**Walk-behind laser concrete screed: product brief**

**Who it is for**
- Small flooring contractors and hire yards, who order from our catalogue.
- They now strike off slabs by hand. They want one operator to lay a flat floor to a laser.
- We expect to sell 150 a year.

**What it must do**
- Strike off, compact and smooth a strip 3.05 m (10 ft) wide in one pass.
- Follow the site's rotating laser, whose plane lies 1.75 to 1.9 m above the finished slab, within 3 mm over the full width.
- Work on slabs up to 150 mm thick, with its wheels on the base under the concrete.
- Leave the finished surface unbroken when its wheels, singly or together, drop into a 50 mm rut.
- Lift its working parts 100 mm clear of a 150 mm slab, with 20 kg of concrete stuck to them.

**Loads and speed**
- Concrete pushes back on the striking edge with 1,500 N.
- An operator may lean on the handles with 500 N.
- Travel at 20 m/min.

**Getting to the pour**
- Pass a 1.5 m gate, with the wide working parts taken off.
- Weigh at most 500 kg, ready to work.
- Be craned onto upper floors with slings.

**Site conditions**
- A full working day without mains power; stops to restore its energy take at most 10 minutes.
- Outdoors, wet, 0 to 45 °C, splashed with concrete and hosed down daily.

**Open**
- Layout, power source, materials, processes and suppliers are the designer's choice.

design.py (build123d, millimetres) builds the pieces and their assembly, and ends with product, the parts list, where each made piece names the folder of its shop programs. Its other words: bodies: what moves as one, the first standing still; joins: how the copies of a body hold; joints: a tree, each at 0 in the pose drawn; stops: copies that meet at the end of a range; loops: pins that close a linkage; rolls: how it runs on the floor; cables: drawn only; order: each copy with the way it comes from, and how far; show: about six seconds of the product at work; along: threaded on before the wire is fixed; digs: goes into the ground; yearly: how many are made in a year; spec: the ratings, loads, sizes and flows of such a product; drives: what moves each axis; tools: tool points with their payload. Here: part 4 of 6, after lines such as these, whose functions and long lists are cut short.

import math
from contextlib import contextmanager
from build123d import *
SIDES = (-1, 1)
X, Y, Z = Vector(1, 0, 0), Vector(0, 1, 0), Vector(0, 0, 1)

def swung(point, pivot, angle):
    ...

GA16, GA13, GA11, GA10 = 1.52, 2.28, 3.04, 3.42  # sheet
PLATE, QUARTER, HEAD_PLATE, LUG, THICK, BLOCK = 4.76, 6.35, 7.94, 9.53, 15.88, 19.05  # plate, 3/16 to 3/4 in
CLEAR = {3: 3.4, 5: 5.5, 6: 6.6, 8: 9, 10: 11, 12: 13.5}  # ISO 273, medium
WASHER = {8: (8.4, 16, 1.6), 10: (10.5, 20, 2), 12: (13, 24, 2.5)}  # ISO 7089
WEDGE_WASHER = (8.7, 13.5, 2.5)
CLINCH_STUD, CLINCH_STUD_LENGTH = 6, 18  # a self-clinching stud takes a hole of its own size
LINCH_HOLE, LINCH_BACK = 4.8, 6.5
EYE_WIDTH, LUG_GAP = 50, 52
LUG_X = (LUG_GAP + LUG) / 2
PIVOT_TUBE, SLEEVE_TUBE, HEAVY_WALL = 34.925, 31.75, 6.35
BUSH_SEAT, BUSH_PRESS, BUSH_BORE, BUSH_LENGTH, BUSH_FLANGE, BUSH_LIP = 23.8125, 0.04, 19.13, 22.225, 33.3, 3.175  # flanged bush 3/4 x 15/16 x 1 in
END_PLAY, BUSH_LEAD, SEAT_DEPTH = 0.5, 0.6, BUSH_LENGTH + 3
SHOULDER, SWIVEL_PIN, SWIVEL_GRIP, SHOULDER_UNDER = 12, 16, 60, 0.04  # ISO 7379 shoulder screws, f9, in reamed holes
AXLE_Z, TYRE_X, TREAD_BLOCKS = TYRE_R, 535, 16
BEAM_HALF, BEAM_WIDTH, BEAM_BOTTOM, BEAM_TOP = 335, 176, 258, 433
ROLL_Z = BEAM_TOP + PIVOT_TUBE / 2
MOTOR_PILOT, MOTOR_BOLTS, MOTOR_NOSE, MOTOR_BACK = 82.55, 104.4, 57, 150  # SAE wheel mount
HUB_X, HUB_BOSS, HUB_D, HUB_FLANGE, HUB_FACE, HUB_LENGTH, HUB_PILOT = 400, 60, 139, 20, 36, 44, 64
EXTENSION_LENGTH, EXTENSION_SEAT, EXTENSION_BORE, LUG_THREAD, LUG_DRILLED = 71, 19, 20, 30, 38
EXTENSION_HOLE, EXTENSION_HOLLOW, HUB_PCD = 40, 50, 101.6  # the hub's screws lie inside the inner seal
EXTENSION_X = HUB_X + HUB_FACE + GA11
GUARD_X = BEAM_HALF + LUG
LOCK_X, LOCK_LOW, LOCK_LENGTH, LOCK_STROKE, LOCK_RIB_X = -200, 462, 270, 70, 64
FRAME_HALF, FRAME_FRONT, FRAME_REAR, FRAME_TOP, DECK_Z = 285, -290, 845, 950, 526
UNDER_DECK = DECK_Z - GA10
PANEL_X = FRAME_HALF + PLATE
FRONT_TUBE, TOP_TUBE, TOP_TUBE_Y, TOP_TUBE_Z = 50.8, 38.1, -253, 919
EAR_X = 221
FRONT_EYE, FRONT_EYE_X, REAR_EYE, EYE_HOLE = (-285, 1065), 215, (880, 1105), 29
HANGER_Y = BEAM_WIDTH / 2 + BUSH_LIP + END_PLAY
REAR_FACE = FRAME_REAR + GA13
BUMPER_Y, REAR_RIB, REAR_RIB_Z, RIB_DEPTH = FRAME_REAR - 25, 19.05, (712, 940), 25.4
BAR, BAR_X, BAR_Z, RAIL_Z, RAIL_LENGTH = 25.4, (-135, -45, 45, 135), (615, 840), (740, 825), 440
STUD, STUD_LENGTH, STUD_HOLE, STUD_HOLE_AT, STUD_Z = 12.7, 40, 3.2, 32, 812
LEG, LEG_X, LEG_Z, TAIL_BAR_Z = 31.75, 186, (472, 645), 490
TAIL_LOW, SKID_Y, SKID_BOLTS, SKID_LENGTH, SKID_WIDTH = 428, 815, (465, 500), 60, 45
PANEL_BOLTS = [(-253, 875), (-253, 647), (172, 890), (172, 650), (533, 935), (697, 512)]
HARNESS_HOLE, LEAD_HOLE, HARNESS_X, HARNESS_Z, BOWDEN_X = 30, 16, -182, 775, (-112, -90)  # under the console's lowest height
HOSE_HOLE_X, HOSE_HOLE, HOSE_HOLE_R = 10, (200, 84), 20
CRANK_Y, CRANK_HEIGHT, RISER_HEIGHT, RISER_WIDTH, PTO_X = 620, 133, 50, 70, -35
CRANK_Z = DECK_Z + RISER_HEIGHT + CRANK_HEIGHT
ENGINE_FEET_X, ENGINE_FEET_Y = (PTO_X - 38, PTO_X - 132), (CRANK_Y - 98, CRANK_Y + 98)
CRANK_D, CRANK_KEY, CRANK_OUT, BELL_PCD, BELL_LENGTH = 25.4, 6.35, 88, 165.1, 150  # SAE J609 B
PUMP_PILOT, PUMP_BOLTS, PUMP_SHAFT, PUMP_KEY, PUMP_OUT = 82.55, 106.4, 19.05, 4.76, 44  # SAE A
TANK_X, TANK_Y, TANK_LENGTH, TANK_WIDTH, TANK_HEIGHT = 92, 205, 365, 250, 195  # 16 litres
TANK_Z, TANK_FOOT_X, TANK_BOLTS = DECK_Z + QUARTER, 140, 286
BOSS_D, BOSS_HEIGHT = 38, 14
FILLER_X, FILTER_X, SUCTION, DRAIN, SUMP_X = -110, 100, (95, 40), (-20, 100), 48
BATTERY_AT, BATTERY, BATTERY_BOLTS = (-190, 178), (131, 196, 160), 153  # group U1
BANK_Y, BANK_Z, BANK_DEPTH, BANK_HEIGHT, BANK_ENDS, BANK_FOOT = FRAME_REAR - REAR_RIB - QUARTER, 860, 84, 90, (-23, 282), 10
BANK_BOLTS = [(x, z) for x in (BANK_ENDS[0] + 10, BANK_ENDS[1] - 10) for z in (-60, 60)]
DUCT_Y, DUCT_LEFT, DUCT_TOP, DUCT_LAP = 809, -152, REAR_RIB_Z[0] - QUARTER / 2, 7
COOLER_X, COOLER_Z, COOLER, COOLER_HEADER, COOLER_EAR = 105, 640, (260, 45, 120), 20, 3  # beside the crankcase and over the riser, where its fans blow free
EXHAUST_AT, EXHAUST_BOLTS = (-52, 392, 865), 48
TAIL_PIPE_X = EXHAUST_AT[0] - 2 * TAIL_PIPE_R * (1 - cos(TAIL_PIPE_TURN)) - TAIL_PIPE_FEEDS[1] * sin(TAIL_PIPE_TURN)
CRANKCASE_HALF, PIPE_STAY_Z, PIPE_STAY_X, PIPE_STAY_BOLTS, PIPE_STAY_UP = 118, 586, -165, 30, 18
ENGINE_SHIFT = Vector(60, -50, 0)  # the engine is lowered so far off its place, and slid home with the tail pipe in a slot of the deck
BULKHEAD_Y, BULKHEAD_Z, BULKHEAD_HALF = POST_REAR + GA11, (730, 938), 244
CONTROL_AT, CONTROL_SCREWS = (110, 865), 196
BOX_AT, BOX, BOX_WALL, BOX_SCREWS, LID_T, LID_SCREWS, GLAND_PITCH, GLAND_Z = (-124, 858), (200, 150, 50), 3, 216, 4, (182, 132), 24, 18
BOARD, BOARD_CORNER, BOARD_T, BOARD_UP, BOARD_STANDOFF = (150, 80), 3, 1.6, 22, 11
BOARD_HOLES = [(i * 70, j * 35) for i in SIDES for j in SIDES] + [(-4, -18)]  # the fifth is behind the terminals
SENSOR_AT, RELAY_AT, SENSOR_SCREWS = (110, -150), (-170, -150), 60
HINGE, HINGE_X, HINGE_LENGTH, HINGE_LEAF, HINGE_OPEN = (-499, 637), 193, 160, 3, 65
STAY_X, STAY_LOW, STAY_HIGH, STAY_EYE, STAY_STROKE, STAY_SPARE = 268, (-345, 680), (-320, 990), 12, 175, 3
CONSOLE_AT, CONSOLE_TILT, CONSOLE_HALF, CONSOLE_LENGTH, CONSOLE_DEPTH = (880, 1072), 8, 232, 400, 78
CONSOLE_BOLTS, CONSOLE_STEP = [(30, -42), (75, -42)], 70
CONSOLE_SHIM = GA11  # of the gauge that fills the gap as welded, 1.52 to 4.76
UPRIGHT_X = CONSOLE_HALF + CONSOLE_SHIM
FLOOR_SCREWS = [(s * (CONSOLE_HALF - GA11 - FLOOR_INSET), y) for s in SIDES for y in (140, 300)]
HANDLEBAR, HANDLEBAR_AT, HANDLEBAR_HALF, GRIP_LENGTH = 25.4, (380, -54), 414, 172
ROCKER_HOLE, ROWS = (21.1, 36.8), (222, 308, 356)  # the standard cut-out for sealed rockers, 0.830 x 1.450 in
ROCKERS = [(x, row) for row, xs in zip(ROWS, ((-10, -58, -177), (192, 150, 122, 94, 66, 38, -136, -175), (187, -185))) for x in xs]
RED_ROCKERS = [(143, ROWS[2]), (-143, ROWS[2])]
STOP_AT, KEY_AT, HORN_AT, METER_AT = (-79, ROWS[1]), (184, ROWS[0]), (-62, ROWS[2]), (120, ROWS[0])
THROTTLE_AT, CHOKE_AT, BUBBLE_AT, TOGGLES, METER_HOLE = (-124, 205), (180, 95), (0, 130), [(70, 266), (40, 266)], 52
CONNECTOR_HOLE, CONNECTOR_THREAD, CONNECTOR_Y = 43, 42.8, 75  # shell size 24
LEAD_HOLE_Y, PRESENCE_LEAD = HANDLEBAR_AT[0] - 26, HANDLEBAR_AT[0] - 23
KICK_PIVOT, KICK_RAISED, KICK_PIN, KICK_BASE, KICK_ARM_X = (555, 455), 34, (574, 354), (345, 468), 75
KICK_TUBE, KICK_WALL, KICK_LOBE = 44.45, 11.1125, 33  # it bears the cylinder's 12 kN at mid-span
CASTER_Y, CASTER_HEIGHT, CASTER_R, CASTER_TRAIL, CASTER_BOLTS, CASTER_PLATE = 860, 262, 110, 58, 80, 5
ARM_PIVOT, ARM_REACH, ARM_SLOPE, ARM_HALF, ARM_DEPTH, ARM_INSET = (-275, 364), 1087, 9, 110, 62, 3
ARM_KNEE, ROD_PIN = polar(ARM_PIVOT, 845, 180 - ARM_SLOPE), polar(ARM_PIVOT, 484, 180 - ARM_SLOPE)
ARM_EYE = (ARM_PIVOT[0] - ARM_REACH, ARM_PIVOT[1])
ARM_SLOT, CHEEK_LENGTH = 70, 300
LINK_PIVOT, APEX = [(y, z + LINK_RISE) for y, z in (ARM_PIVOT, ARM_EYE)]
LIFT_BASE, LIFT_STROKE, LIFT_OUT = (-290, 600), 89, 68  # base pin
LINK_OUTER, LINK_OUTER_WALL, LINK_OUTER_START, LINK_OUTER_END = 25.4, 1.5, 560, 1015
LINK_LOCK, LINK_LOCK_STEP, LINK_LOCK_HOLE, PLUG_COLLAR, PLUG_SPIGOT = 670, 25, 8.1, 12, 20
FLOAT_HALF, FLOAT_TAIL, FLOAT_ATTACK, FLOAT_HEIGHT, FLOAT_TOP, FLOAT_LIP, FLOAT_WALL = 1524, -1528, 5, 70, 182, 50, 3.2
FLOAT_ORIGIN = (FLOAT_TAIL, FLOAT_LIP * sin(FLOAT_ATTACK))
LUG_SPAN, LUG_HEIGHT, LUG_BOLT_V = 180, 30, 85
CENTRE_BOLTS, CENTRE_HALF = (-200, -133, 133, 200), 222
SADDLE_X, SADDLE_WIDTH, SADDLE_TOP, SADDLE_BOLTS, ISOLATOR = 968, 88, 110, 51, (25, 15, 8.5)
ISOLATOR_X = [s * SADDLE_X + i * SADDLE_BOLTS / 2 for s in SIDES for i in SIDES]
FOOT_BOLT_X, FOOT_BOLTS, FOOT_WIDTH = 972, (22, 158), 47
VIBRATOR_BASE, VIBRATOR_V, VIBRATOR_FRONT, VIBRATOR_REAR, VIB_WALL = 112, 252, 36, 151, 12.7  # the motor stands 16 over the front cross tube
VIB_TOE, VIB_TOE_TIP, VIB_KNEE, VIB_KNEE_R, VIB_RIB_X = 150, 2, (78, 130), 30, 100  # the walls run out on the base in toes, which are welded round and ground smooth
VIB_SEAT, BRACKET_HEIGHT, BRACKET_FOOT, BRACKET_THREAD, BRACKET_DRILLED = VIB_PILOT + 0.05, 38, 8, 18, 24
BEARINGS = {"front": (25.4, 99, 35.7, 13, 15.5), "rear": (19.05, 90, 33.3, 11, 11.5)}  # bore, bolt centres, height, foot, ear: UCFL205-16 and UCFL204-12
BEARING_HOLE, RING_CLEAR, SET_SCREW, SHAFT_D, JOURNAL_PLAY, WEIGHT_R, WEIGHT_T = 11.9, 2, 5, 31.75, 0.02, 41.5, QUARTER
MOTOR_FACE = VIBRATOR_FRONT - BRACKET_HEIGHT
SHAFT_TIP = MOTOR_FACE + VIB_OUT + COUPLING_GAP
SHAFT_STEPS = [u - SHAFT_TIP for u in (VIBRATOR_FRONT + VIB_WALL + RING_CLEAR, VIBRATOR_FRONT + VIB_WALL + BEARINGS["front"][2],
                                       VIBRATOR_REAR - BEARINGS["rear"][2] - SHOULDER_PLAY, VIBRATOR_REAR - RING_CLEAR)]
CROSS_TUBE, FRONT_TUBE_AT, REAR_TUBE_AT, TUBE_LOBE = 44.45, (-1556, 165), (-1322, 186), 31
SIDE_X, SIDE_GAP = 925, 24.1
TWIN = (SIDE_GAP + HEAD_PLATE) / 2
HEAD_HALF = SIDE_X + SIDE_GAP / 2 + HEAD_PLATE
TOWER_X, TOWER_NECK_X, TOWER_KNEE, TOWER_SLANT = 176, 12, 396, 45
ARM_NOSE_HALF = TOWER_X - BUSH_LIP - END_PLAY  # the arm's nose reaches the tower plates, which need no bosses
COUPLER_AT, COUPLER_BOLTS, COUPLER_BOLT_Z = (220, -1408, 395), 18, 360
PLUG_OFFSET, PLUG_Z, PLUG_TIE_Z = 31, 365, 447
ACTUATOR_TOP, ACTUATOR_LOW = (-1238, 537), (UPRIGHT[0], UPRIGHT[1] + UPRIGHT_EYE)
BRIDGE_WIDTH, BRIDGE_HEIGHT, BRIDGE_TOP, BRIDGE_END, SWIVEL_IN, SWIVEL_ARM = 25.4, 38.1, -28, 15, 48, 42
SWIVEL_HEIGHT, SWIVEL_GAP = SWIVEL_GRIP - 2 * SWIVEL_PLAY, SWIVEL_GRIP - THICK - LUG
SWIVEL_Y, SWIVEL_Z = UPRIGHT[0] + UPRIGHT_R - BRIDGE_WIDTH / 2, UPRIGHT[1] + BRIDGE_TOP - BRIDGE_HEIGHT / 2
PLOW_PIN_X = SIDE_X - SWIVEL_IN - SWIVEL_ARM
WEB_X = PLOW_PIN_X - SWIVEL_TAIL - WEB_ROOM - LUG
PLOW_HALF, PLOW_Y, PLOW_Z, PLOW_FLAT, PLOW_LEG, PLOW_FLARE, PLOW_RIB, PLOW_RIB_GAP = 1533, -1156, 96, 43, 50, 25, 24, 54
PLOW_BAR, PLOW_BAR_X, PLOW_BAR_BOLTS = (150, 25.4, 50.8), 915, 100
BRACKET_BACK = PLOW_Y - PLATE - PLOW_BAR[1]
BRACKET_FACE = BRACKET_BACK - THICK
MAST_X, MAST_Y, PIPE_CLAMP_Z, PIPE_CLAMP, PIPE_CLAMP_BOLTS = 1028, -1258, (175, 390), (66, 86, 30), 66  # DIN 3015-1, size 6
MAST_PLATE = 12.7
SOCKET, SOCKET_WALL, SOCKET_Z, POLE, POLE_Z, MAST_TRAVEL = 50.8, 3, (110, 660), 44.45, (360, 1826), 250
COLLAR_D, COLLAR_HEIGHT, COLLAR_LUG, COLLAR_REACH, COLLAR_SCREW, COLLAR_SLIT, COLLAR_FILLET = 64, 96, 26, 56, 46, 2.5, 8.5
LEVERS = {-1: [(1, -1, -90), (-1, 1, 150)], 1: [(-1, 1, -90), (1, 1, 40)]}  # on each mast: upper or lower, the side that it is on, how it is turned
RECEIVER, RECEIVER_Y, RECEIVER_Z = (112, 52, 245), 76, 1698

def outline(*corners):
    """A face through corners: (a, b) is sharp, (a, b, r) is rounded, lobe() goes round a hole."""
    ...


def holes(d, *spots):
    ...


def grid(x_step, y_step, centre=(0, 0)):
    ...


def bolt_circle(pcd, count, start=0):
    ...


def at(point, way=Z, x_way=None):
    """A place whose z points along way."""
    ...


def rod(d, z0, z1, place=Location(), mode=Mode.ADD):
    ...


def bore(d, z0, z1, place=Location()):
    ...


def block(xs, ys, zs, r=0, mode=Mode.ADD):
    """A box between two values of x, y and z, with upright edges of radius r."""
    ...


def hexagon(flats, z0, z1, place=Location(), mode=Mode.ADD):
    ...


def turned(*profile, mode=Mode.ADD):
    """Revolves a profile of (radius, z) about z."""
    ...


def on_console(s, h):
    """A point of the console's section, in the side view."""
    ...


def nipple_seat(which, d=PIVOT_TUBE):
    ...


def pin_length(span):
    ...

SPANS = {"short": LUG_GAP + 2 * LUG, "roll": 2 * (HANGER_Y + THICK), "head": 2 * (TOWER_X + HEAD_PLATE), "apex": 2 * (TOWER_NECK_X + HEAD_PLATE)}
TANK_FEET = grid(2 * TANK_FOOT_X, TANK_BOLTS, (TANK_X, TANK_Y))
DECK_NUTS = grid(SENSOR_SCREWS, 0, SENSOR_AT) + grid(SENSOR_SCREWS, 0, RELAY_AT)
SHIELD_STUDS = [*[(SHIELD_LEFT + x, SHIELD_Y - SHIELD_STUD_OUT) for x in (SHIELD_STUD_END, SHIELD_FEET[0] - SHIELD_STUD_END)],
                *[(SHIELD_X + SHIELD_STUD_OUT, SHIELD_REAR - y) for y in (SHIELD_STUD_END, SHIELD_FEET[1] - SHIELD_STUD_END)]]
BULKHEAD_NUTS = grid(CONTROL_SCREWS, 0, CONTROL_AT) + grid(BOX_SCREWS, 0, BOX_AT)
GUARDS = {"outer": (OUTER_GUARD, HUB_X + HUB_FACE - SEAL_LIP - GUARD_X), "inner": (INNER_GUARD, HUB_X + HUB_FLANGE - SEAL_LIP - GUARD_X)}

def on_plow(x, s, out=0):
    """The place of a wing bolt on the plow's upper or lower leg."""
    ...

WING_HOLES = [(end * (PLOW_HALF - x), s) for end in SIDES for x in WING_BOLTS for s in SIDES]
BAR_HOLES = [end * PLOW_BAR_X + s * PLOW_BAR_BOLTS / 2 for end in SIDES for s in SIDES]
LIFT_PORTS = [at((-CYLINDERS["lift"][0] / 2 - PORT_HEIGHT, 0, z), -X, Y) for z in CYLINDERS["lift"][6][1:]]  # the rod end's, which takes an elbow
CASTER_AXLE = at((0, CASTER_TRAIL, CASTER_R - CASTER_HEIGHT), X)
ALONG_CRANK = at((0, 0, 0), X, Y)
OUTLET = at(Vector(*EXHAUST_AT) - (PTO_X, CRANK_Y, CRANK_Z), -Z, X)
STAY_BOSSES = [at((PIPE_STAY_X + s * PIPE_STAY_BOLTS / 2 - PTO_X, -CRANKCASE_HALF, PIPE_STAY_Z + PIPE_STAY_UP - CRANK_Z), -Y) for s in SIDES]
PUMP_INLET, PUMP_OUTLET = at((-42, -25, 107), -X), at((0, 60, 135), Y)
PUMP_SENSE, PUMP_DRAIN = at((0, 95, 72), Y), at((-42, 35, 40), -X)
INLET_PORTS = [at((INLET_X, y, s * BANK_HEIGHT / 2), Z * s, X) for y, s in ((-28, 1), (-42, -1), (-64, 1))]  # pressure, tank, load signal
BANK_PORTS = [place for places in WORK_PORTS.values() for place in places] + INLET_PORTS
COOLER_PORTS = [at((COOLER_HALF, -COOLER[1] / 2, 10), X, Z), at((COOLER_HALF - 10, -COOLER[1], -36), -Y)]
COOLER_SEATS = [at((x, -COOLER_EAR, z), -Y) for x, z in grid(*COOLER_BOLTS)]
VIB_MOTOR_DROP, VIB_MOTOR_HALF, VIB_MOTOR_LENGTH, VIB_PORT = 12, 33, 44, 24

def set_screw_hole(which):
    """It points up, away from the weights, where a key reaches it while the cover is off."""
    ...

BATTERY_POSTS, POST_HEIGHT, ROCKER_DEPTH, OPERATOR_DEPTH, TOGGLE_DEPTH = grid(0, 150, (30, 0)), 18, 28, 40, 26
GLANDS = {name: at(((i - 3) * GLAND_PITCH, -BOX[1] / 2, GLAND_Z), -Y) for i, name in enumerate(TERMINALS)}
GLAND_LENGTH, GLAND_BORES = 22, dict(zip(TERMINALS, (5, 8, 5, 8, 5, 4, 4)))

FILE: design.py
BOARD_BOSSES, LID_BOSSES = [Pos(x, y + BOARD_UP, BOARD_STANDOFF) for x, y in BOARD_HOLES], [Pos(*spot, BOX[2]) for spot in grid(*LID_SCREWS)]


def make_relay_box():
    """Its glands point down."""
    (x, y), height = (size / 2 for size in BOX[:2]), BOX[2]
    with BuildPart() as p:
        block((-BOX_SCREWS / 2 - 8, BOX_SCREWS / 2 + 8), (-20, 20), (0, BOX_WALL), 4)
        block((-x, x), (-y, y), (0, height), 6)
        block((BOX_WALL - x, x - BOX_WALL), (BOX_WALL - y, y - BOX_WALL), (BOX_WALL, height), 3, Mode.SUBTRACT)
        for places, d, size in ((BOARD_BOSSES, 8, 3), (LID_BOSSES, 15, 5)):
            for place in places:
                rod(d, -place.position.Z, 0, place)
                bore(size, -8, 0, place)
        for name, place in GLANDS.items():
            hexagon(19, 0, 5, place)
            rod(18, 5, GLAND_LENGTH, place)
            bore(GLAND_BORES[name], -BOX_WALL, GLAND_LENGTH, place)
        for spot in grid(BOX_SCREWS, 0):
            bore(CLEAR[5], 0, BOX_WALL, Pos(*spot))
    return p.part


def make_relay_box_lid():
    with BuildPart() as p:
        with BuildSketch():
            RectangleRounded(*BOX[:2], 6)
            holes(CLEAR[5], *grid(*LID_SCREWS))
        extrude(amount=LID_T)
    return p.part


def make_rocker():
    wide, long = ROCKER_HOLE[0] / 2 - 0.1, ROCKER_HOLE[1] / 2 - 0.1
    with BuildPart() as p:
        block((-12.5, 12.5), (-22, 22), (0, 3), 2)
        block((-wide, wide), (-long, long), (-ROCKER_DEPTH, 0))
        extrude(Plane.YZ * outline((-17, 3), (17, 3), (17, 6), (0, 9), (-17, 16)), 10.5, both=True)
        extrude(Plane.YZ * outline((long + 0.6, -GA11), (long, -12), (-long, -12), (-long - 0.6, -GA11)), 5, both=True)  # its clips
    return p.part


def make_stop_button():
    with BuildPart() as p:
        turned((0, -OPERATOR_DEPTH), (10, -OPERATOR_DEPTH), (10, -14), (11, -14), (11, 0), (15, 0), (15, 10), (10, 10), (10, 22), (20, 22), (20, 32, 6), (0, 34))
    return p.part


def make_push_button():
    with BuildPart() as p:
        turned((0, -OPERATOR_DEPTH), (10, -OPERATOR_DEPTH), (10, -14), (11, -14), (11, 0), (15, 0), (14, 9), (11, 9), (11, 13, 2), (0, 13))
    return p.part


def make_key_switch():
    with BuildPart() as p:
        add(make_push_button())
        extrude(Plane.YZ * outline((-4, 12), (4, 12), (4, 18), (12, 22, 3), (12, 40, 8), (-12, 40, 8), (-12, 22, 3), (-4, 18)), 1.5, both=True)
    return p.part


def make_toggle():
    with BuildPart() as p:
        turned((0, -TOGGLE_DEPTH), (5.5, -TOGGLE_DEPTH), (5.5, -12), (6, -12), (6, 0), (8.5, 0), (8.5, 3), (5, 8), (0, 8))
        rod(5, 0, 20, Pos(0, 0, 6) * Rot(15, 0, 0))
    return p.part


def make_throttle():
    with BuildPart() as p:
        turned((0, -TOGGLE_DEPTH), (4, -TOGGLE_DEPTH), (4, -12), (6, -12), (6, 0), (9, 0), (9, 10), (3.5, 12), (3.5, 56), (8, 60), (8, 72), (0, 72))
        rod(13, -32, 32, at((0, 0, 72), X))
    return p.part


def make_choke():
    with BuildPart() as p:
        turned((0, -TOGGLE_DEPTH), (4, -TOGGLE_DEPTH), (4, -12), (6, -12), (6, 0), (9, 0), (9, 6), (3, 8), (3, 24), (10, 27), (10, 34, 3), (0, 34))
    return p.part


def make_hour_meter():
    r = METER_HOLE / 2 - 0.1
    with BuildPart() as p:
        turned((0, -ROCKER_DEPTH), (r, -ROCKER_DEPTH), (r, -12), (r + 0.6, -GA11), (r, -GA11), (r, 0), (31, 0), (29, 6), (24, 6), (24, 4), (0, 4))
    return p.part


def make_bubble_level():
    with BuildPart() as p:
        turned((0, 0), (22, 0), (22, 3), (18, 3), (17, 16, 8), (0, 17))
    return p.part


GRIP_ROOT = 40


def make_grip():
    """z runs outward; the handlebar ends at z = 0."""
    with BuildPart() as p:
        turned((0, 0), (HANDLEBAR / 2, 0), (HANDLEBAR / 2, -GRIP_LENGTH), (GRIP_ROOT / 2, -GRIP_LENGTH), (GRIP_ROOT / 2, 48 - GRIP_LENGTH), (16, 54 - GRIP_LENGTH), (16.5, 6, 6), (0, 6))
    return p.part


def make_presence_switch():
    """Clamps round the root of the left grip; its lever lies over the grip."""
    with BuildPart() as p:
        rod(GRIP_ROOT + 10, 0, 22)
        extrude(Plane.XZ * outline((22, 0), (40, 0, 4), (36, 130, 3), (29, 130, 3), (28, 30), (22, 22)), 9, both=True)
        bore(GRIP_ROOT, 0, 22)
    return p.part


# ================================================================ where each copy goes, in the order of assembly
AT, BODIES, JOINS, ORDER = {}, {"frame": []}, [], []
BENCH = [ORDER]
HAND = {-1: "left", 1: "right"}
HOME = Location()


def fit(piece, places, body="frame"):
    """Adds copies of a piece to a body, and gives their names."""
    places = places if isinstance(places, list) else [places]
    first = len(AT.setdefault(piece, []))
    AT[piece] += places
    names = [f"{piece}-{first + i + 1}" for i in range(len(places))]
    BODIES.setdefault(body, []).extend(names)
    return names


def step(names, way, travel=80, **words):
    """One step of the assembly: names come from way, or along a path of several moves."""
    BENCH[-1].append({"put": names, **({"path": way} if isinstance(way, list) else {"from": way, "travel": travel}), **words})
    return names


def axis_of(place):
    return Plane(place).z_dir


def put(piece, places, body="frame", way=None, travel=80, **words):
    """Fits copies that come from way, or else each along its own axis."""
    names, ways = fit(piece, places, body), {}
    if way is not None:
        return step(names, way, travel, **words)
    for name, place in zip(names, AT[piece][-len(names):]):
        ways.setdefault(tuple(round(v, 6) for v in axis_of(place)), []).append(name)
    for own, together in ways.items():
        step(together, own, travel, **words)
    return names


@contextmanager
def aside(name):
    """What is put within is built on a bench of its own, as a group."""
    BENCH.append([])
    yield ["@" + name]
    ORDER.append({"group": name, "steps": BENCH.pop()})


def join(kind, these, *those):
    JOINS.extend([a, b, kind] for a in these for others in those for b in others)


def join_each(kind, these, those):
    JOINS.extend([a, b, kind] for a, b in zip(these, those))


def pair(x, y=0, z=0):
    return [Pos(s * x, y, z) for s in SIDES]


def across(spot, x=0, s=1):
    """A place on an axis that runs across the machine, through a point of the side view."""
    return at((s * x, *spot), X * s, Y * s)


def up(places, distance):
    return [place * Pos(0, 0, distance) for place in places]


def under(places, distance):
    """The far side of what a screw passes through."""
    return [place * Pos(0, 0, -distance) * Rot(180, 0, 0) for place in places]


def bolt(piece, places, body="frame", washer=None, travel=45):
    """Bolts, each on a washer if a size is given."""
    if washer:
        put(f"Washer M{washer}", places, body, travel=10)
    return put(piece, up(places, WASHER[washer][2] if washer else 0), body, travel=travel)


def bushes(which, tube, middle, length, body, d=PIVOT_TUBE):
    ends = [middle * turn * Pos(0, 0, length / 2) for turn in (HOME, Rot(180, 0, 0))]
    join("press", put("Pivot bush", ends, body, travel=30), tube)
    put("Grease nipple", middle * nipple_seat(which, d), body, travel=10)


def clinch(size, places, sheet):
    join("press", put(f"Clinch nut M{size}", places, travel=10), sheet)


def shaft(piece, spot, half, body="frame"):
    """A pivot shaft, with the washers and bolts that keep it."""
    put(piece, across(spot), body, travel=2 * half + 5)
    put("Shaft washer", [across(spot, half, s) for s in SIDES], body, travel=10)
    bolt("Shaft bolt with thread lock", [across(spot, half + 3, s) for s in SIDES], body)


def pin(kind, middle, body="frame", clear=45):
    """A pin with its two linch pins, which go in along the place's x."""
    length = pin_length(SPANS[kind])
    name = put(f"{kind.title()} pin", middle, body, travel=length + 2)
    ends = [middle * at(Z * (s * (length / 2 - LINCH_BACK)), X, Z * s) for s in SIDES]
    join("clamp", put("Linch pin", ends, body, travel=clear), name)  # its ring snaps over the pin's end


def cylinder(which, base, eye, pin_way):
    """The barrel and the rod of a cylinder between two pins."""
    way = (Vector(*eye) - Vector(*base)).normalized()
    CYLINDER_AT[which] = at(base, way, pin_way)
    return fit(f"{which.title()} cylinder", CYLINDER_AT[which], f"{which} barrel") + fit(f"{which.title()} piston rod", at(eye, way, pin_way), f"{which} rod")


CYLINDER_AT = {}
FLOAT = Pos(0, *FLOAT_ORIGIN) * Rot(FLOAT_ATTACK, 0, 0)
CONSOLE = Pos(0, *CONSOLE_AT) * Rot(-CONSOLE_TILT, 0, 0)
KICKSTAND = Pos(0, *KICK_PIVOT) * Rot(KICK_RAISED, 0, 0) * Pos(0, -KICK_PIVOT[0], -KICK_PIVOT[1])
CASTER = KICKSTAND * Pos(0, CASTER_Y, CASTER_HEIGHT)
ENGINE = Pos(PTO_X, CRANK_Y, CRANK_Z)
CRANK = ENGINE * ALONG_CRANK
PUMP = CRANK * Pos(0, 0, BELL_LENGTH)
TANK = Pos(TANK_X, TANK_Y, TANK_Z)
BANK, OIL_COOLER = Pos(0, BANK_Y, BANK_Z), Pos(COOLER_X, DUCT_Y, COOLER_Z)
PLOW = Pos(0, PLOW_Y, PLOW_Z)
TOP_LINK = at((0, *LINK_PIVOT), -Y, X)
LOCK_PINS = [(LOCK_X, 0, LOCK_LOW + LOCK_LENGTH), (LOCK_X, 0, LOCK_LOW)]
KICK_EYE = swung(KICK_PIN, KICK_PIVOT, KICK_RAISED)


def on_axle(s, x):
    return across((0, AXLE_Z), x, s)


def on_bulkhead(spot, out=0):
    return at((spot[0], BULKHEAD_Y + out, spot[1]), Y, -X)


def on_panel(spots):
    return [CONSOLE * Pos(*spot) for spot in spots]


# ---------------------------------------------------------------- upper frame: MIG welded in a jig
deck = put("Deck", Pos(0, 0, UNDER_DECK))
for size, spots in ((6, TANK_FEET), (5, DECK_NUTS)):
    clinch(size, [at((*spot, UNDER_DECK), -Z) for spot in spots], deck)
join("press", put("Clinch stud M6", [Pos(*spot, UNDER_DECK) for spot in SHIELD_STUDS], way=-Z, travel=CLINCH_STUD_LENGTH + 5), deck)
side_frames = [put("Side frame", Pos(s * (FRAME_HALF + PLATE / 2), 0, 0), way=X * s)[0] for s in SIDES]
for s, side_frame in zip(SIDES, side_frames):
    join("weld", put("Weld nut M8", [across(spot, -FRAME_HALF, -s) for spot in PANEL_BOLTS], travel=15), [side_frame])
front_tube = put("Front tube", across((FRAME_FRONT + FRONT_TUBE / 2, UNDER_DECK - FRONT_TUBE / 2)), way=-Z)
join("weld", side_frames, deck, front_tube)
join("weld", put("Arm ear", pair(EAR_X + LUG / 2), way=-Z), front_tube, deck)
hangers = put("Roll hanger", [Pos(0, s * (HANGER_Y + THICK / 2), 0) for s in SIDES], way=-Z)
join("weld", hangers, deck, side_frames)
join("weld", put("Lock rib", [Pos(LOCK_X + s * LOCK_RIB_X, 0, UNDER_DECK - RIB_DEPTH / 2) for s in SIDES], way=-Z, travel=110), deck, hangers)
join("weld", put("Keel", pair(LUG_X), way=-Z), deck, hangers[1:])
join("weld", put("Lock tower", [Pos(LOCK_X, s * LUG_X, 0) for s in SIDES]), deck)
join("weld", put("Engine riser", [Pos(0, y, DECK_Z) for y in ENGINE_FEET_Y], way=[Z * 60, Y * 400]), deck, side_frames)
join("weld", put("Battery tray", Pos(*BATTERY_AT, DECK_Z)), deck)
posts = put("Centre post", pair(LUG_X))
top_tube = put("Top tube", across((TOP_TUBE_Y, TOP_TUBE_Z)), way=Z)
join("weld", posts, deck, top_tube)
join("weld", top_tube, side_frames, put("Lifting eye", pair(FRONT_EYE_X)))
with aside("bulkhead") as nutted_bulkhead:
    bulkhead = put("Bulkhead", Pos(0, BULKHEAD_Y, 0))
    clinch(5, under([on_bulkhead(spot) for spot in BULKHEAD_NUTS], GA11), bulkhead)
step(nutted_bulkhead, Y)
join("weld", bulkhead, posts, top_tube)
join_each("weld", put("Nose bracket", [Pos(0, 0, HINGE[1] + HINGE_LEAF + QUARTER / 2) * Rot(0, turn, 0) for turn in (180, 0)], way=-Y, travel=100), side_frames)
join("weld", put("Frame stay lug", Pos(STAY_X, 0, 0)), ["Nose bracket-2"])
with aside("valve plate") as nutted_plate:
    valve_plate = put("Valve plate", Pos(0, BANK_Y + QUARTER / 2, 0))
    join("weld", put("Weld nut M8", [BANK * at((x, QUARTER, z), Y, Z) for x, z in BANK_BOLTS], travel=15), valve_plate)
with aside("rear wall") as rear_wall:
    rear_panel = put("Rear panel", HOME)
    rear_ribs = put("Rear rib", [Pos(0, FRAME_REAR - REAR_RIB / 2, z) for z in REAR_RIB_Z], way=-Y)
    step(nutted_plate, -Y)
step(rear_wall, Y)
join("weld", rear_panel, side_frames, deck, rear_ribs)
join("weld", rear_ribs, side_frames, valve_plate)
cooler_seats = [OIL_COOLER * place for place in COOLER_SEATS]
with aside("cooler duct") as nutted_duct:
    duct = put("Cooler duct", HOME)
    clinch(6, under(cooler_seats, COOLER_EAR + GA13), duct)
step(nutted_duct, [Y * -50, Z * 600])
join("weld", duct, deck, rear_panel, side_frames[1:])
join("weld", put("Rear upright", pair(UPRIGHT_X + QUARTER / 2), way=Y), rear_panel)
rails = put("Guard rail", [across((REAR_FACE + BAR / 2, z)) for z in RAIL_Z], way=Y, travel=150)
join("weld", rails, rear_panel, put("Guard bar", [Pos(x, REAR_FACE + 1.5 * BAR, sum(BAR_Z) / 2) for x in BAR_X], way=Y, travel=120))
RACK_STUD = at((BAR_X[1], REAR_FACE + 2 * BAR, STUD_Z), Y, X)
rack_stud = put("Rack stud", RACK_STUD)
join("weld", rack_stud, ["Guard bar-2"])
join("clamp", put("Hitch clip", RACK_STUD * at(Z * STUD_HOLE_AT, X, Y), travel=50), rack_stud)
join("weld", put("Guard leg", pair(LEG_X, REAR_FACE + LEG / 2, sum(LEG_Z) / 2), way=Y), rear_panel)
join("weld", put("Tail bar", across((FRAME_REAR - LEG / 2, TAIL_BAR_Z)), way=-Z), rear_panel)
put("Skid", [Pos(s * FRAME_HALF, SKID_Y, 0) * Rot(0, 0, 90 - 90 * s) for s in SIDES], way=-Z, travel=100)
for s in SIDES:
    skid_nuts = [across((SKID_Y, z), PANEL_X, s) for z in SKID_BOLTS]
    put("Bolt M10x25", under(skid_nuts, 2 * PLATE), way=[X * (-s * 30), Y * -60, Z * -120])
    put("Lock nut M10", skid_nuts, travel=25)

# ---------------------------------------------------------------- axle, with the wheel motors and the side lock
with aside("axle") as axle:
    beam = put("Axle beam", HOME, "axle")
    for s in SIDES:
        plate = put("Motor plate", on_axle(s, BEAM_HALF), "axle")
        join("weld", plate, beam, put("Inner guard", on_axle(s, GUARD_X), "axle"), put("Outer guard", on_axle(s, GUARD_X), "axle"))
    roll_tube = put("Roll tube", at((0, 0, ROLL_Z), -Y, X), "axle", Z)
    lock_pad = put("Lock pad", Pos(LOCK_X, 0, BEAM_TOP), "axle")
    join("weld", beam, roll_tube, lock_pad)
    join("weld", put("Lock lug", [Pos(LOCK_X, s * LUG_X, 0) for s in SIDES], "axle"), lock_pad)
    bushes("roll", roll_tube, AT["Roll tube"][0], BEAM_WIDTH, "axle")
    for i, s in enumerate(SIDES):
        wheel, face = f"{HAND[s]} wheel", on_axle(s, BEAM_HALF)
        step(fit("Wheel motor", face, "axle") + fit("Wheel motor shaft", face, wheel), [X * (-s * 128), Z * -180])
        bolt("Wheel motor bolt with thread lock", [face * Pos(*spot, LUG) for spot in grid(MOTOR_BOLTS, MOTOR_BOLTS)], "axle", travel=100)
        for ring in GUARDS:
            join("glue", put(f"{ring.title()} guard seal", on_axle(s, GUARD_X + GUARDS[ring][1]), "axle"), [f"{ring.title()} guard-{i + 1}"])
        put("Hub", on_axle(s, HUB_X), wheel)
        put("Hub nut", on_axle(s, HUB_X + HUB_LENGTH), wheel)
        put("Guard disc", on_axle(s, HUB_X + HUB_FACE), wheel)
        put("Wheel extension", on_axle(s, EXTENSION_X), wheel)
        bolt("Extension screw with thread lock", [on_axle(s, EXTENSION_X + EXTENSION_SEAT) * Pos(*spot) for spot in bolt_circle(HUB_PCD, 4)], wheel, travel=100)
    step(cylinder("lock", *LOCK_PINS, Y), Z)
    pin("short", at(LOCK_PINS[1], -Y, -X), "axle")
step(axle, -Z, 300)
pin("roll", at((0, 0, ROLL_Z), -Y, X))
pin("short", at(LOCK_PINS[0], -Y, Z))

# ---------------------------------------------------------------- cooler, engine, pump, tank and valves
put("Edge trim", Pos(HOSE_HOLE_X, 0, UNDER_DECK))
with aside("cooler") as cooler:
    put("Oil cooler", OIL_COOLER)
    put("Hose end", OIL_COOLER * COOLER_PORTS[1], travel=20)
step(cooler, [Y * -20, Z * 500])
bolt("Tank bolt with thread lock", cooler_seats)
put("Hose elbow", OIL_COOLER * COOLER_PORTS[0], travel=20)
with aside("exhaust") as exhaust:  # TIG welded
    tail_pipe = put("Tail pipe", Pos(EXHAUST_AT))
    join("weld", tail_pipe, put("Exhaust flange", Pos(EXHAUST_AT)), put("Tail pipe stay", Pos(TAIL_PIPE_X, EXHAUST_AT[1], PIPE_STAY_Z), way=-Z, travel=100))
with aside("engine") as engine:
    step(fit("Engine", ENGINE) + fit("Engine shroud", ENGINE * at((-170, 0, 0), -X)) + fit("Fuel tank", ENGINE) + fit("Crankshaft", CRANK, "crank"), Z)
    step(exhaust, [Z * -3, Y * -150])
    exhaust_seats = [ENGINE * OUTLET * Pos(*spot, QUARTER) for spot in grid(0, EXHAUST_BOLTS)] + up([ENGINE * place for place in STAY_BOSSES], GA16)
    put("Wedge lock washer", exhaust_seats, travel=10)  # thread lock would burn here
    bolt("Exhaust bolt with lock washer", up(exhaust_seats, WEDGE_WASHER[2]))
step(engine, [Z * 32, ENGINE_SHIFT, Z * 550])  # its cylinder passes over the cooler

bolt("Engine bolt with thread lock", [at((x, y, DECK_Z + RISER_HEIGHT - PLATE), -Z) for x in ENGINE_FEET_X for y in ENGINE_FEET_Y], travel=90)
put("Jaw coupling", CRANK, "crank")
put("Bell housing", CRANK, travel=160)
bolt("Bell housing bolt with thread lock", [CRANK * Pos(*spot, 10) for spot in bolt_circle(BELL_PCD, 4, 45)])
step(fit("Pump", PUMP) + fit("Pump shaft", PUMP, "crank"), X, 200)
bolt("Pump bolt with thread lock", [PUMP * Pos(*spot, 12) for spot in grid(PUMP_BOLTS, 0)])
put("Suction hose end", PUMP * PUMP_INLET, travel=20)
put("Hose end", [PUMP * place for place in (PUMP_OUTLET, PUMP_SENSE, PUMP_DRAIN)], travel=20)
TANK_PORTS = [TANK * Pos(FILLER_X, 0, TANK_HEIGHT), TANK * Pos(FILTER_X, 0, TANK_HEIGHT), TANK * at((SUCTION[0], TANK_WIDTH / 2, SUCTION[1]), Y)]
TANK_DRAIN = TANK * at((DRAIN[0], TANK_WIDTH / 2, DRAIN[1]), Y)
SUMP = TANK * at((SUMP_X, 0, 0), -Z)
with aside("oil tank") as tank:  # TIG welded
    tank_bottom = put("Tank bottom", TANK)
    tank_top = put("Tank top", TANK, travel=TANK_HEIGHT + 5)
    join("weld", tank_top, tank_bottom, put("Tank boss", TANK_PORTS), put("Drain boss", TANK_DRAIN))
    join("weld", put("Drain boss", SUMP), tank_bottom)
    join("weld", put("Tank foot", [Pos(TANK_X + s * TANK_FOOT_X, TANK_Y, DECK_Z) for s in SIDES], way=-Z), tank_bottom)
    for piece, mouth in zip(("Filler cap", "Return filter", "Suction hose end", "Hose end", "Port plug"), up(TANK_PORTS + [TANK_DRAIN, SUMP], BOSS_HEIGHT)):
        put(piece, mouth, travel=150)
step(tank, [Z * 20, Y * -30, Z * 550])
bolt("Tank bolt with thread lock", [Pos(*spot, TANK_Z) for spot in TANK_FEET])
put("Heat shield", HOME, travel=550)  # after the tank, whose bolt it covers
put("Lock nut M6", [Pos(*spot, DECK_Z + GA11) for spot in SHIELD_STUDS], travel=20)
with aside("valves") as valves:
    put("Valve bank", BANK)
    put("Hose end", [BANK * place for place in BANK_PORTS if place is not INLET_PORTS[1]], travel=20)
    put("Hose elbow", BANK * INLET_PORTS[1], travel=20)
step(valves, [Y * -26, Z * 400])
put("Valve bank bolt with thread lock", [BANK * at((x, -BANK_FOOT, z), -Y) for x, z in BANK_BOLTS], way=[Y * -110, Z * 400])

# ---------------------------------------------------------------- battery and controls
BATTERY_TOP = DECK_Z + BATTERY[2]
put("Battery", Pos(*BATTERY_AT, DECK_Z), travel=450)
put("Battery bar", Pos(*BATTERY_AT, BATTERY_TOP))
bolt("Battery bolt with thread lock", [Pos(*spot, BATTERY_TOP + QUARTER) for spot in grid(BATTERY_BOLTS, 0, BATTERY_AT)], travel=175)
POST_FUSE = Pos(*BATTERY_AT, BATTERY_TOP) * Pos(*BATTERY_POSTS[1])
join("clamp", put("Post fuse", POST_FUSE), ["Battery-1"])
CONTROL, RELAY_BOX_AT = on_bulkhead(CONTROL_AT), on_bulkhead(BOX_AT)
SENSOR, RELAY = [Pos(*spot, DECK_Z) * Rot(0, 0, 180) for spot in (SENSOR_AT, RELAY_AT)]
for piece, place, screws in (("Level sensor", SENSOR, SENSOR_SCREWS), ("Power relay", RELAY, SENSOR_SCREWS), ("Laser control box", CONTROL, CONTROL_SCREWS), ("Relay box", RELAY_BOX_AT, BOX_SCREWS)):
    put(piece, place, way=[axis_of(place) * 8, Z * 500])
    bolt("Screw M5 with thread lock", [place * Pos(*ear, 3) for ear in grid(screws, 0)], travel=90)
put("Relay board", RELAY_BOX_AT * Pos(0, BOARD_UP, BOARD_STANDOFF))
bolt("Board screw with thread lock", up([RELAY_BOX_AT * place for place in BOARD_BOSSES], BOARD_T))
put("Relay box lid", RELAY_BOX_AT * Pos(0, 0, BOX[2]), travel=30)
bolt("Screw M5 with thread lock", up([RELAY_BOX_AT * place for place in LID_BOSSES], LID_T))

# ---------------------------------------------------------------- kickstand
with aside("kickstand") as kickstand:
    kick_tube = put("Kickstand tube", across(KICK_PIVOT), "kickstand")
    for s in SIDES:
        join("weld", put("Kickstand lever", KICKSTAND * Pos(s * LUG_X, 0, 0), "kickstand", X * s, 280), kick_tube)
    kick_arms = [put("Kickstand arm", KICKSTAND * Pos(s * (KICK_ARM_X + QUARTER / 2), 0, 0), "kickstand", X * s, 230)[0] for s in SIDES]
    join("weld", kick_arms, kick_tube, put("Caster platform", CASTER, "kickstand"))
    bushes("kickstand", kick_tube, across(KICK_PIVOT), 2 * (FRAME_HALF - BUSH_LIP - END_PLAY), "kickstand", KICK_TUBE)
    step(fit("Caster plate", CASTER, "kickstand") + fit("Caster fork", CASTER, "caster fork")
         + fit("Caster hub", CASTER * CASTER_AXLE, "caster wheel") + fit("Caster tyre", CASTER * CASTER_AXLE, "caster wheel"), -axis_of(CASTER))
    caster_bolts = [CASTER * Pos(*spot, QUARTER) for spot in grid(CASTER_BOLTS, CASTER_BOLTS)]
    for s, nuts in zip(SIDES, (caster_bolts[:2], caster_bolts[2:])):
        put("Lock nut M8", under(nuts, QUARTER + CASTER_PLATE), "kickstand", [X * (s * 26), -axis_of(CASTER) * 80])
    bolt("Bolt M8x25", caster_bolts, "kickstand")
    step(cylinder("kickstand", (0, *KICK_BASE), (0, *KICK_EYE), X), -Z)
    pin("short", across(KICK_EYE), "kickstand")
step(kickstand, -Z, 150)
shaft("Kickstand shaft", KICK_PIVOT, PANEL_X)
pin("short", across(KICK_BASE, s=-1))

# ---------------------------------------------------------------- console
for piece, x in (("Harness grommet", HARNESS_X), *[("Throttle grommet", x) for x in BOWDEN_X]):
    put(piece, at((x, FRAME_REAR, HARNESS_Z), Y))
HANDLEBAR_SPOT = on_console(*HANDLEBAR_AT)
with aside("console") as console:
    box = put("Console", CONSOLE)
    handlebar = put("Handlebar", across(HANDLEBAR_SPOT), travel=700)
    floor_screws = [CONSOLE * Pos(x, y, GA11 - CONSOLE_DEPTH) * Rot(0, 0, 180 * (x < 0)) for x, y in FLOOR_SCREWS]
    join("weld", box, handlebar, put("Floor lug", floor_screws, way=-axis_of(CONSOLE)))
    join("snap", put("Rocker switch", on_panel(ROCKERS)) + put("Red rocker switch", on_panel(RED_ROCKERS)) + put("Hour meter", on_panel([METER_AT])), box)
    join("glue", put("Bubble level", on_panel([BUBBLE_AT])), box)
    for piece, spots, thread in (("Stop button", [STOP_AT], 22), ("Key switch", [KEY_AT], 22), ("Push button", [HORN_AT], 22), ("Toggle switch", TOGGLES, 12),
                                 ("Throttle", [THROTTLE_AT], 12), ("Choke", [CHOKE_AT], 12)):
        put(piece, on_panel(spots))
        below = -axis_of(CONSOLE)
        put(f"Panel nut M{thread}", under(on_panel(spots), GA11), way=[below * 38, Plane(CONSOLE).y_dir * -18, below * 60] if spots == [HORN_AT] else below)
    put("Console grommet", CONSOLE * at((CONSOLE_HALF - GA11, LEAD_HOLE_Y, HANDLEBAR_AT[1]), X))
    grips = put("Grip", [across(HANDLEBAR_SPOT, HANDLEBAR_HALF, s) for s in SIDES], travel=180)
    join("glue", grips, handlebar)
    join("clamp", put("Presence switch", at((HANDLEBAR_HALF - GRIP_LENGTH + 2, *HANDLEBAR_SPOT), X, Z), travel=190), grips[1:])
step(console, Y, 150)
put("Console shim", [CONSOLE * place for place in pair(CONSOLE_HALF + CONSOLE_SHIM / 2)], way=Y, travel=120)
console_bolts = [across(on_console(*spot), UPRIGHT_X + QUARTER, s) for s in SIDES for spot in CONSOLE_BOLTS]
bolt("Console bolt", console_bolts)
put("Lock nut M10", under(console_bolts, QUARTER + CONSOLE_SHIM + GA11), travel=25)
with aside("console floor") as console_floor:
    put("Console floor", CONSOLE)
    connector = [CONSOLE * at((HARNESS_X, CONNECTOR_Y, -CONSOLE_DEPTH), -Z)]
    put("Console connector", connector)
    put("Connector nut", under(connector, GA11))
    put("Console grommet", [CONSOLE * Pos(*knob, -CONSOLE_DEPTH) for knob in (THROTTLE_AT, CHOKE_AT)])
step(console_floor, [axis_of(CONSOLE) * -32, Plane(CONSOLE).y_dir * 200])
bolt("Screw M5 with thread lock", under(floor_screws, GA11))

# ---------------------------------------------------------------- lift arm, its cylinder and the top link
with aside("lift arm") as lift_arm:
    for s in SIDES:
        with aside(f"{HAND[s]} arm side") as arm_side:
            side = put("Arm side", Pos(s * (ARM_HALF - PLATE / 2), 0, 0), "arm")
            arm_sleeve = put("Arm sleeve", across(ROD_PIN, (ARM_HALF - PLATE + LUG_GAP / 2) / 2, s), "arm", X * -s)
            join("weld", arm_sleeve, side, put("Arm cheek", Pos(s * (ARM_SLOT / 2 + PLATE), *ROD_PIN) * Rot(-ARM_SLOPE, 0, 0), "arm", X * -s))
        step(arm_side, X * s)
        if s < 0:
            arm_tubes = put("Arm tube", across(ARM_PIVOT), "arm", travel=340) + put("Arm nose tube", across(ARM_EYE), "arm")
    arm_sides = ["Arm side-1", "Arm side-2"]
    skins = put("Arm bottom", HOME, "arm", -Z) + put("Arm top", HOME, "arm")
    join("weld", arm_sides, arm_tubes, skins)
    join("weld", ["Arm cheek-1", "Arm cheek-2"], skins)
    bushes("arm", arm_tubes[:1], across(ARM_PIVOT), 2 * (EAR_X - BUSH_LIP - END_PLAY), "arm")
    bushes("nose", arm_tubes[1:], across(ARM_EYE), 2 * ARM_NOSE_HALF, "arm")
step(lift_arm, [Z * -60, Y * -300])
shaft("Arm shaft", ARM_PIVOT, EAR_X + LUG)
step(cylinder("lift", (0, *LIFT_BASE), (0, *ROD_PIN), X), [Z * 60, (0, -300, 90)])
put("Hose elbow", [CYLINDER_AT["lift"] * place for place in LIFT_PORTS], "lift barrel", travel=20)
pin("short", at((0, *LIFT_BASE), X, Z - Y), clear=250)
shaft("Rod shaft", ROD_PIN, ARM_HALF, "arm")
with aside("link front") as link_front:
    join("weld", put("Link outer tube", TOP_LINK, "top link"), put("Link plug", TOP_LINK * Pos(0, 0, LINK_OUTER_END), "top link"))
    put("Rod end nut", TOP_LINK * Pos(0, 0, LINK_OUTER_END + PLUG_COLLAR), "top link")
    put("Rod end", at((0, *APEX), Y, X), "top link", -Y)
with aside("top link") as top_link:
    join("weld", put("Link eye", across(LINK_PIVOT), "top link"), put("Link inner tube", TOP_LINK, "top link"))
    put("Grease nipple", across(LINK_PIVOT) * nipple_seat("link", SLEEVE_TUBE), "top link", travel=10)
    step(link_front, -Y, 210)
    join("clamp", put("Link lock pin", TOP_LINK * at((-LINK_OUTER / 2, 0, LINK_LOCK), -X, Y), "top link"), ["Link outer tube-1"])  # its bail snaps over its tip
step(top_link, -Y, 120)
pin("short", across(LINK_PIVOT, s=-1), clear=250)

# ---------------------------------------------------------------- float with its vibrator
VIBRATOR = FLOAT * at((0, SHAFT_TIP, VIBRATOR_V), Y, -Z)
VIB_MOTOR = FLOAT * at((0, MOTOR_FACE, VIBRATOR_V), -Y, X)
ISOLATORS = [FLOAT * at((x, u, LUG_BOLT_V), way) for x in ISOLATOR_X for u, way in ((0, -Y), (LUG_SPAN, Y))]
BASE_BOLTS = [FLOAT * at((x, u, LUG_BOLT_V), way) for x in CENTRE_BOLTS for u, way in ((0, -Y), (LUG_SPAN, Y))]
BEARING_AT = {which: FLOAT * at((0, u, VIBRATOR_V), way, X) for which, u, way in (("front", VIBRATOR_FRONT + VIB_WALL, Y), ("rear", VIBRATOR_REAR, -Y))}


def bolt_bearing(which):
    _, centres, _, foot, _ = BEARINGS[which]
    seats = [BEARING_AT[which] * Pos(s * centres / 2, 0, foot) for s in SIDES]
    for s, seat in zip(SIDES, seats):
        put("Washer M10", seat, "head", X * s)
        put("Lock nut M10", up([seat], WASHER[10][2]), "head", X * s)
    bolt(f"{which.title()} bearing bolt", under(seats, foot + VIB_WALL + BRACKET_FOOT * (which == "front")), "head", washer=10, travel=60)


def lock_ring(which):
    put("Set screw with thread lock", BEARING_AT[which] * set_screw_hole(which) * Pos(0, 0, (BEARINGS[which][0] - JOURNAL_PLAY) / 2 + SET_SCREW), "eccentric", travel=40)


with aside("eccentric") as eccentric:
    spindle = put("Vibrator shaft", VIBRATOR, "eccentric")
    for s in SIDES:
        join("weld", put("Eccentric weight", VIBRATOR * Pos(0, 0, (sum(SHAFT_STEPS[1:3]) + s * WEIGHT_T) / 2), "eccentric", -axis_of(FLOAT)), spindle)
    for which, place in BEARING_AT.items():
        ring = fit(f"{which.title()} bearing ring", place, "eccentric")
        step(fit(f"{which.title()} bearing", place, "head") + ring, -axis_of(place))
    lock_ring("front")  # against its shoulder: this bearing locates the shaft
    put("Shaft key", VIBRATOR, "eccentric", -axis_of(FLOAT), 20)
    put("Vibrator coupling", VIBRATOR, "eccentric", -axis_of(VIBRATOR))
with aside("vibrator") as vibrator:
    base = put("Vibrator base", FLOAT, "head")
    walls = put("Motor wall", FLOAT * Pos(0, VIBRATOR_FRONT, 0), "head") + put("Bearing wall", FLOAT * Pos(0, VIBRATOR_REAR, 0), "head")
    join("weld", base, walls, put("Vibrator rib", [FLOAT * place for place in pair(VIB_RIB_X)], "head", -axis_of(FLOAT)))
    join("weld", put("Vibrator floor", FLOAT, "head", X, 200), walls)
    step(eccentric, axis_of(FLOAT), 120)
    bolt_bearing("rear")

# ---------------------------------------------------------------- head frame: TIG welded on its tubes
COUPLERS = [Pos(s * COUPLER_AT[0], *COUPLER_AT[1:]) for s in SIDES]
with aside("head frame") as head_frame:
    front, rear = fit("Front cross tube", across(FRONT_TUBE_AT), "head"), fit("Rear cross tube", across(REAR_TUBE_AT), "head")
    step(front + rear, Z)
    for s in SIDES:
        tower = put(f"{HAND[s].title()} tower plate", HOME, "head", X * s, 960)
        join("weld", tower, front, rear)
        twins = [put("Side plate", Pos(s * (SIDE_X + i * TWIN), 0, 0), "head", X * s)[0] for i in SIDES]
        join("weld", twins, front, rear)
        foot = FLOAT * Pos(s * HEAD_HALF, 0, SADDLE_TOP + HEAD_PLATE / 2) * Rot(0, 90 - 90 * s, 0) * Pos(0, 0, -HEAD_PLATE / 2)
        join("weld", put("Head foot", foot, "head", X * s), twins[1:])
    for s in SIDES:
        put("Saddle", FLOAT * Pos(s * SADDLE_X, LUG_SPAN / 2, 0) * Rot(0, 0, 90 - 90 * s) * Pos(0, -LUG_SPAN / 2, 0), "head", -axis_of(FLOAT))
        foot_bolts = [FLOAT * Pos(s * FOOT_BOLT_X, u, SADDLE_TOP + HEAD_PLATE) for u in FOOT_BOLTS]
        bolt("Bolt M8x25", foot_bolts, "head")
        put("Lock nut M8", under(foot_bolts, HEAD_PLATE + PLATE), "head")
        put("Coupler bracket", Pos(s * (TOWER_X + HEAD_PLATE), *COUPLER_AT[1:]) * Rot(0, 0, 90 - 90 * s), "head", X * s)
        coupler_bolts = [across(spot, TOWER_X + HEAD_PLATE + GA11, s) for spot in grid(COUPLER_BOLTS, 0, (COUPLER_AT[1], COUPLER_BOLT_Z))]
        bolt("Bolt M6x20", coupler_bolts, "head")
        put("Lock nut M6", under(coupler_bolts, HEAD_PLATE + GA11), "head", travel=20)
    put("Quick coupler", COUPLERS, "head")
    put("Bulkhead nut", under(COUPLERS, GA11), "head", travel=62)

# ---------------------------------------------------------------- plow with its masts
MASTS = {s: Pos(s * MAST_X, MAST_Y, 0) for s in SIDES}
COLLARS = {s: MASTS[s] * Pos(0, 0, SOCKET_Z[1]) for s in SIDES}
RECEIVERS = {s: MASTS[s] * Pos(0, RECEIVER_Y, RECEIVER_Z) for s in SIDES}
RECEIVER_PLUGS = {s: RECEIVERS[s] * at((0, RECEIVER[1] / 2, -95), Y, -Z) for s in SIDES}


def swivel_pin(head, body):
    """A shoulder screw through a fork, with its nut."""
    bolt("Swivel pin", [head], body, travel=SWIVEL_GRIP + 20)
    put("Washer M12", under([head], SWIVEL_GRIP), body, travel=20)
    put("Lock nut M12", under([head], SWIVEL_GRIP + WASHER[12][2]), body, travel=20)


with aside("plow") as plow:
    put("Plow", PLOW, "plow")
    for s in SIDES:
        turn = Rot(0, 90 - 90 * s, 0)
        put("Wing", PLOW * turn * Pos(PLOW_HALF, 0, 0), "plow", Y)
        with aside(f"{HAND[s]} plow bracket") as plow_bracket:
            bracket = put("Plow bracket", Pos(0, BRACKET_BACK - THICK / 2, 0) * Rot(0, 0, 90 - 90 * s), "plow")
            join("weld", bracket, put("Plow bar", Pos(s * PLOW_BAR_X, BRACKET_BACK + PLOW_BAR[1] / 2, PLOW_Z), "plow", Y),
                 put("Mast plate", Pos(s * (MAST_X - PIPE_CLAMP[0] / 2 - MAST_PLATE / 2), 0, 0), "plow", -Y))
            web = put("Plow web", Pos(s * (WEB_X + LUG / 2), BRACKET_FACE - SWIVEL_GAP / 2, SWIVEL_Z), "plow", -Y)
            join("weld", web, bracket, put("Plow cheek", Pos(s * PLOW_PIN_X, BRACKET_FACE - SWIVEL_GAP - LUG / 2, SWIVEL_Z) * turn, "plow", -Y))
            put("Swivel" if s < 0 else "Slotted swivel", Pos(s * (SIDE_X - SWIVEL_IN), SWIVEL_Y, SWIVEL_Z), f"{HAND[s]} swivel", Z)
            swivel_pin(at((s * PLOW_PIN_X, BRACKET_BACK - SWIVEL_GRIP, SWIVEL_Z), -Y), "plow")
        step(plow_bracket, -Y)
        clamps = [MASTS[s] * at(Z * z, X * s, Y) for z in PIPE_CLAMP_Z]
        put("Pipe clamp half", under(clamps, 0), "plow", X * s)
        put("Mast socket", MASTS[s] * Pos(0, 0, sum(SOCKET_Z) / 2), "plow", X * s)
        socket = [f"Mast socket-{len(AT['Mast socket'])}"]
        join("clamp", put("Pipe clamp half", clamps, "plow"), socket)
        put("Pipe clamp cover", up(clamps, PIPE_CLAMP[0] / 2), "plow")
        bolt("Pipe clamp bolt with thread lock", [place * Pos(*spot, PIPE_CLAMP[0] / 2 + 3) for place in clamps for spot in grid(PIPE_CLAMP_BOLTS, 0)], "plow", travel=90)
        join("clamp", put(f"{HAND[s].title()} mast clamp", COLLARS[s], "plow"), socket)
        for level, side, turn in LEVERS[s]:
            seat = COLLARS[s] * across((-COLLAR_SCREW, level * COLLAR_HEIGHT / 4), COLLAR_LUG / 2, side) * Rot(0, 0, turn)
            put("Clamp lever", seat, "plow")
        pole = put("Mast pole", MASTS[s] * Pos(0, 0, sum(POLE_Z) / 2), f"{HAND[s]} mast", travel=360)
        mast = f"{HAND[s]} mast"
        join("press", put("Mast plug", MASTS[s] * Pos(0, 0, POLE_Z[1]), mast), pole)
        band = fit("Receiver clamp", RECEIVERS[s], mast)
        step(band + fit("Receiver", RECEIVERS[s], mast) + fit("Receiver window", [RECEIVERS[s], RECEIVERS[s] * Rot(0, 0, 180)], mast)
             + fit("Receiver knob", RECEIVERS[s] * at((0, RECEIVER[1] / 2, 0), Y), mast) + fit("Receiver plug", RECEIVER_PLUGS[s], mast), Z, 260)
        join("clamp", band, pole)
    wing_bolts = [PLOW * on_plow(x, s, GA11) for x, s in WING_HOLES]
    bolt("Wing bolt", wing_bolts, "plow")
    put("Washer M8", under(wing_bolts, GA11 + PLATE), "plow", travel=15)
    put("Lock nut M8", under(wing_bolts, GA11 + PLATE + WASHER[8][2]), "plow", travel=15)
    bolt("Plow screw with thread lock", [PLOW * at((x, 0, 0), Y) for x in BAR_HOLES], "plow")

# ---------------------------------------------------------------- the head as a whole
ACTUATOR_WAY = (Vector(0, *ACTUATOR_LOW) - Vector(0, *ACTUATOR_TOP)).normalized()
ACTUATORS = {s: at((s * SIDE_X, *ACTUATOR_TOP), ACTUATOR_WAY, X) for s in SIDES}
ELBOWS = {s: VIB_MOTOR * at((s * VIB_MOTOR_HALF, -VIB_MOTOR_DROP, VIB_PORT), X * s, Y * -s) for s in SIDES}
CORD_PLUGS = {s: Pos(s * (COUPLER_AT[0] + PLUG_OFFSET), COUPLER_AT[1], PLUG_Z) for s in SIDES}
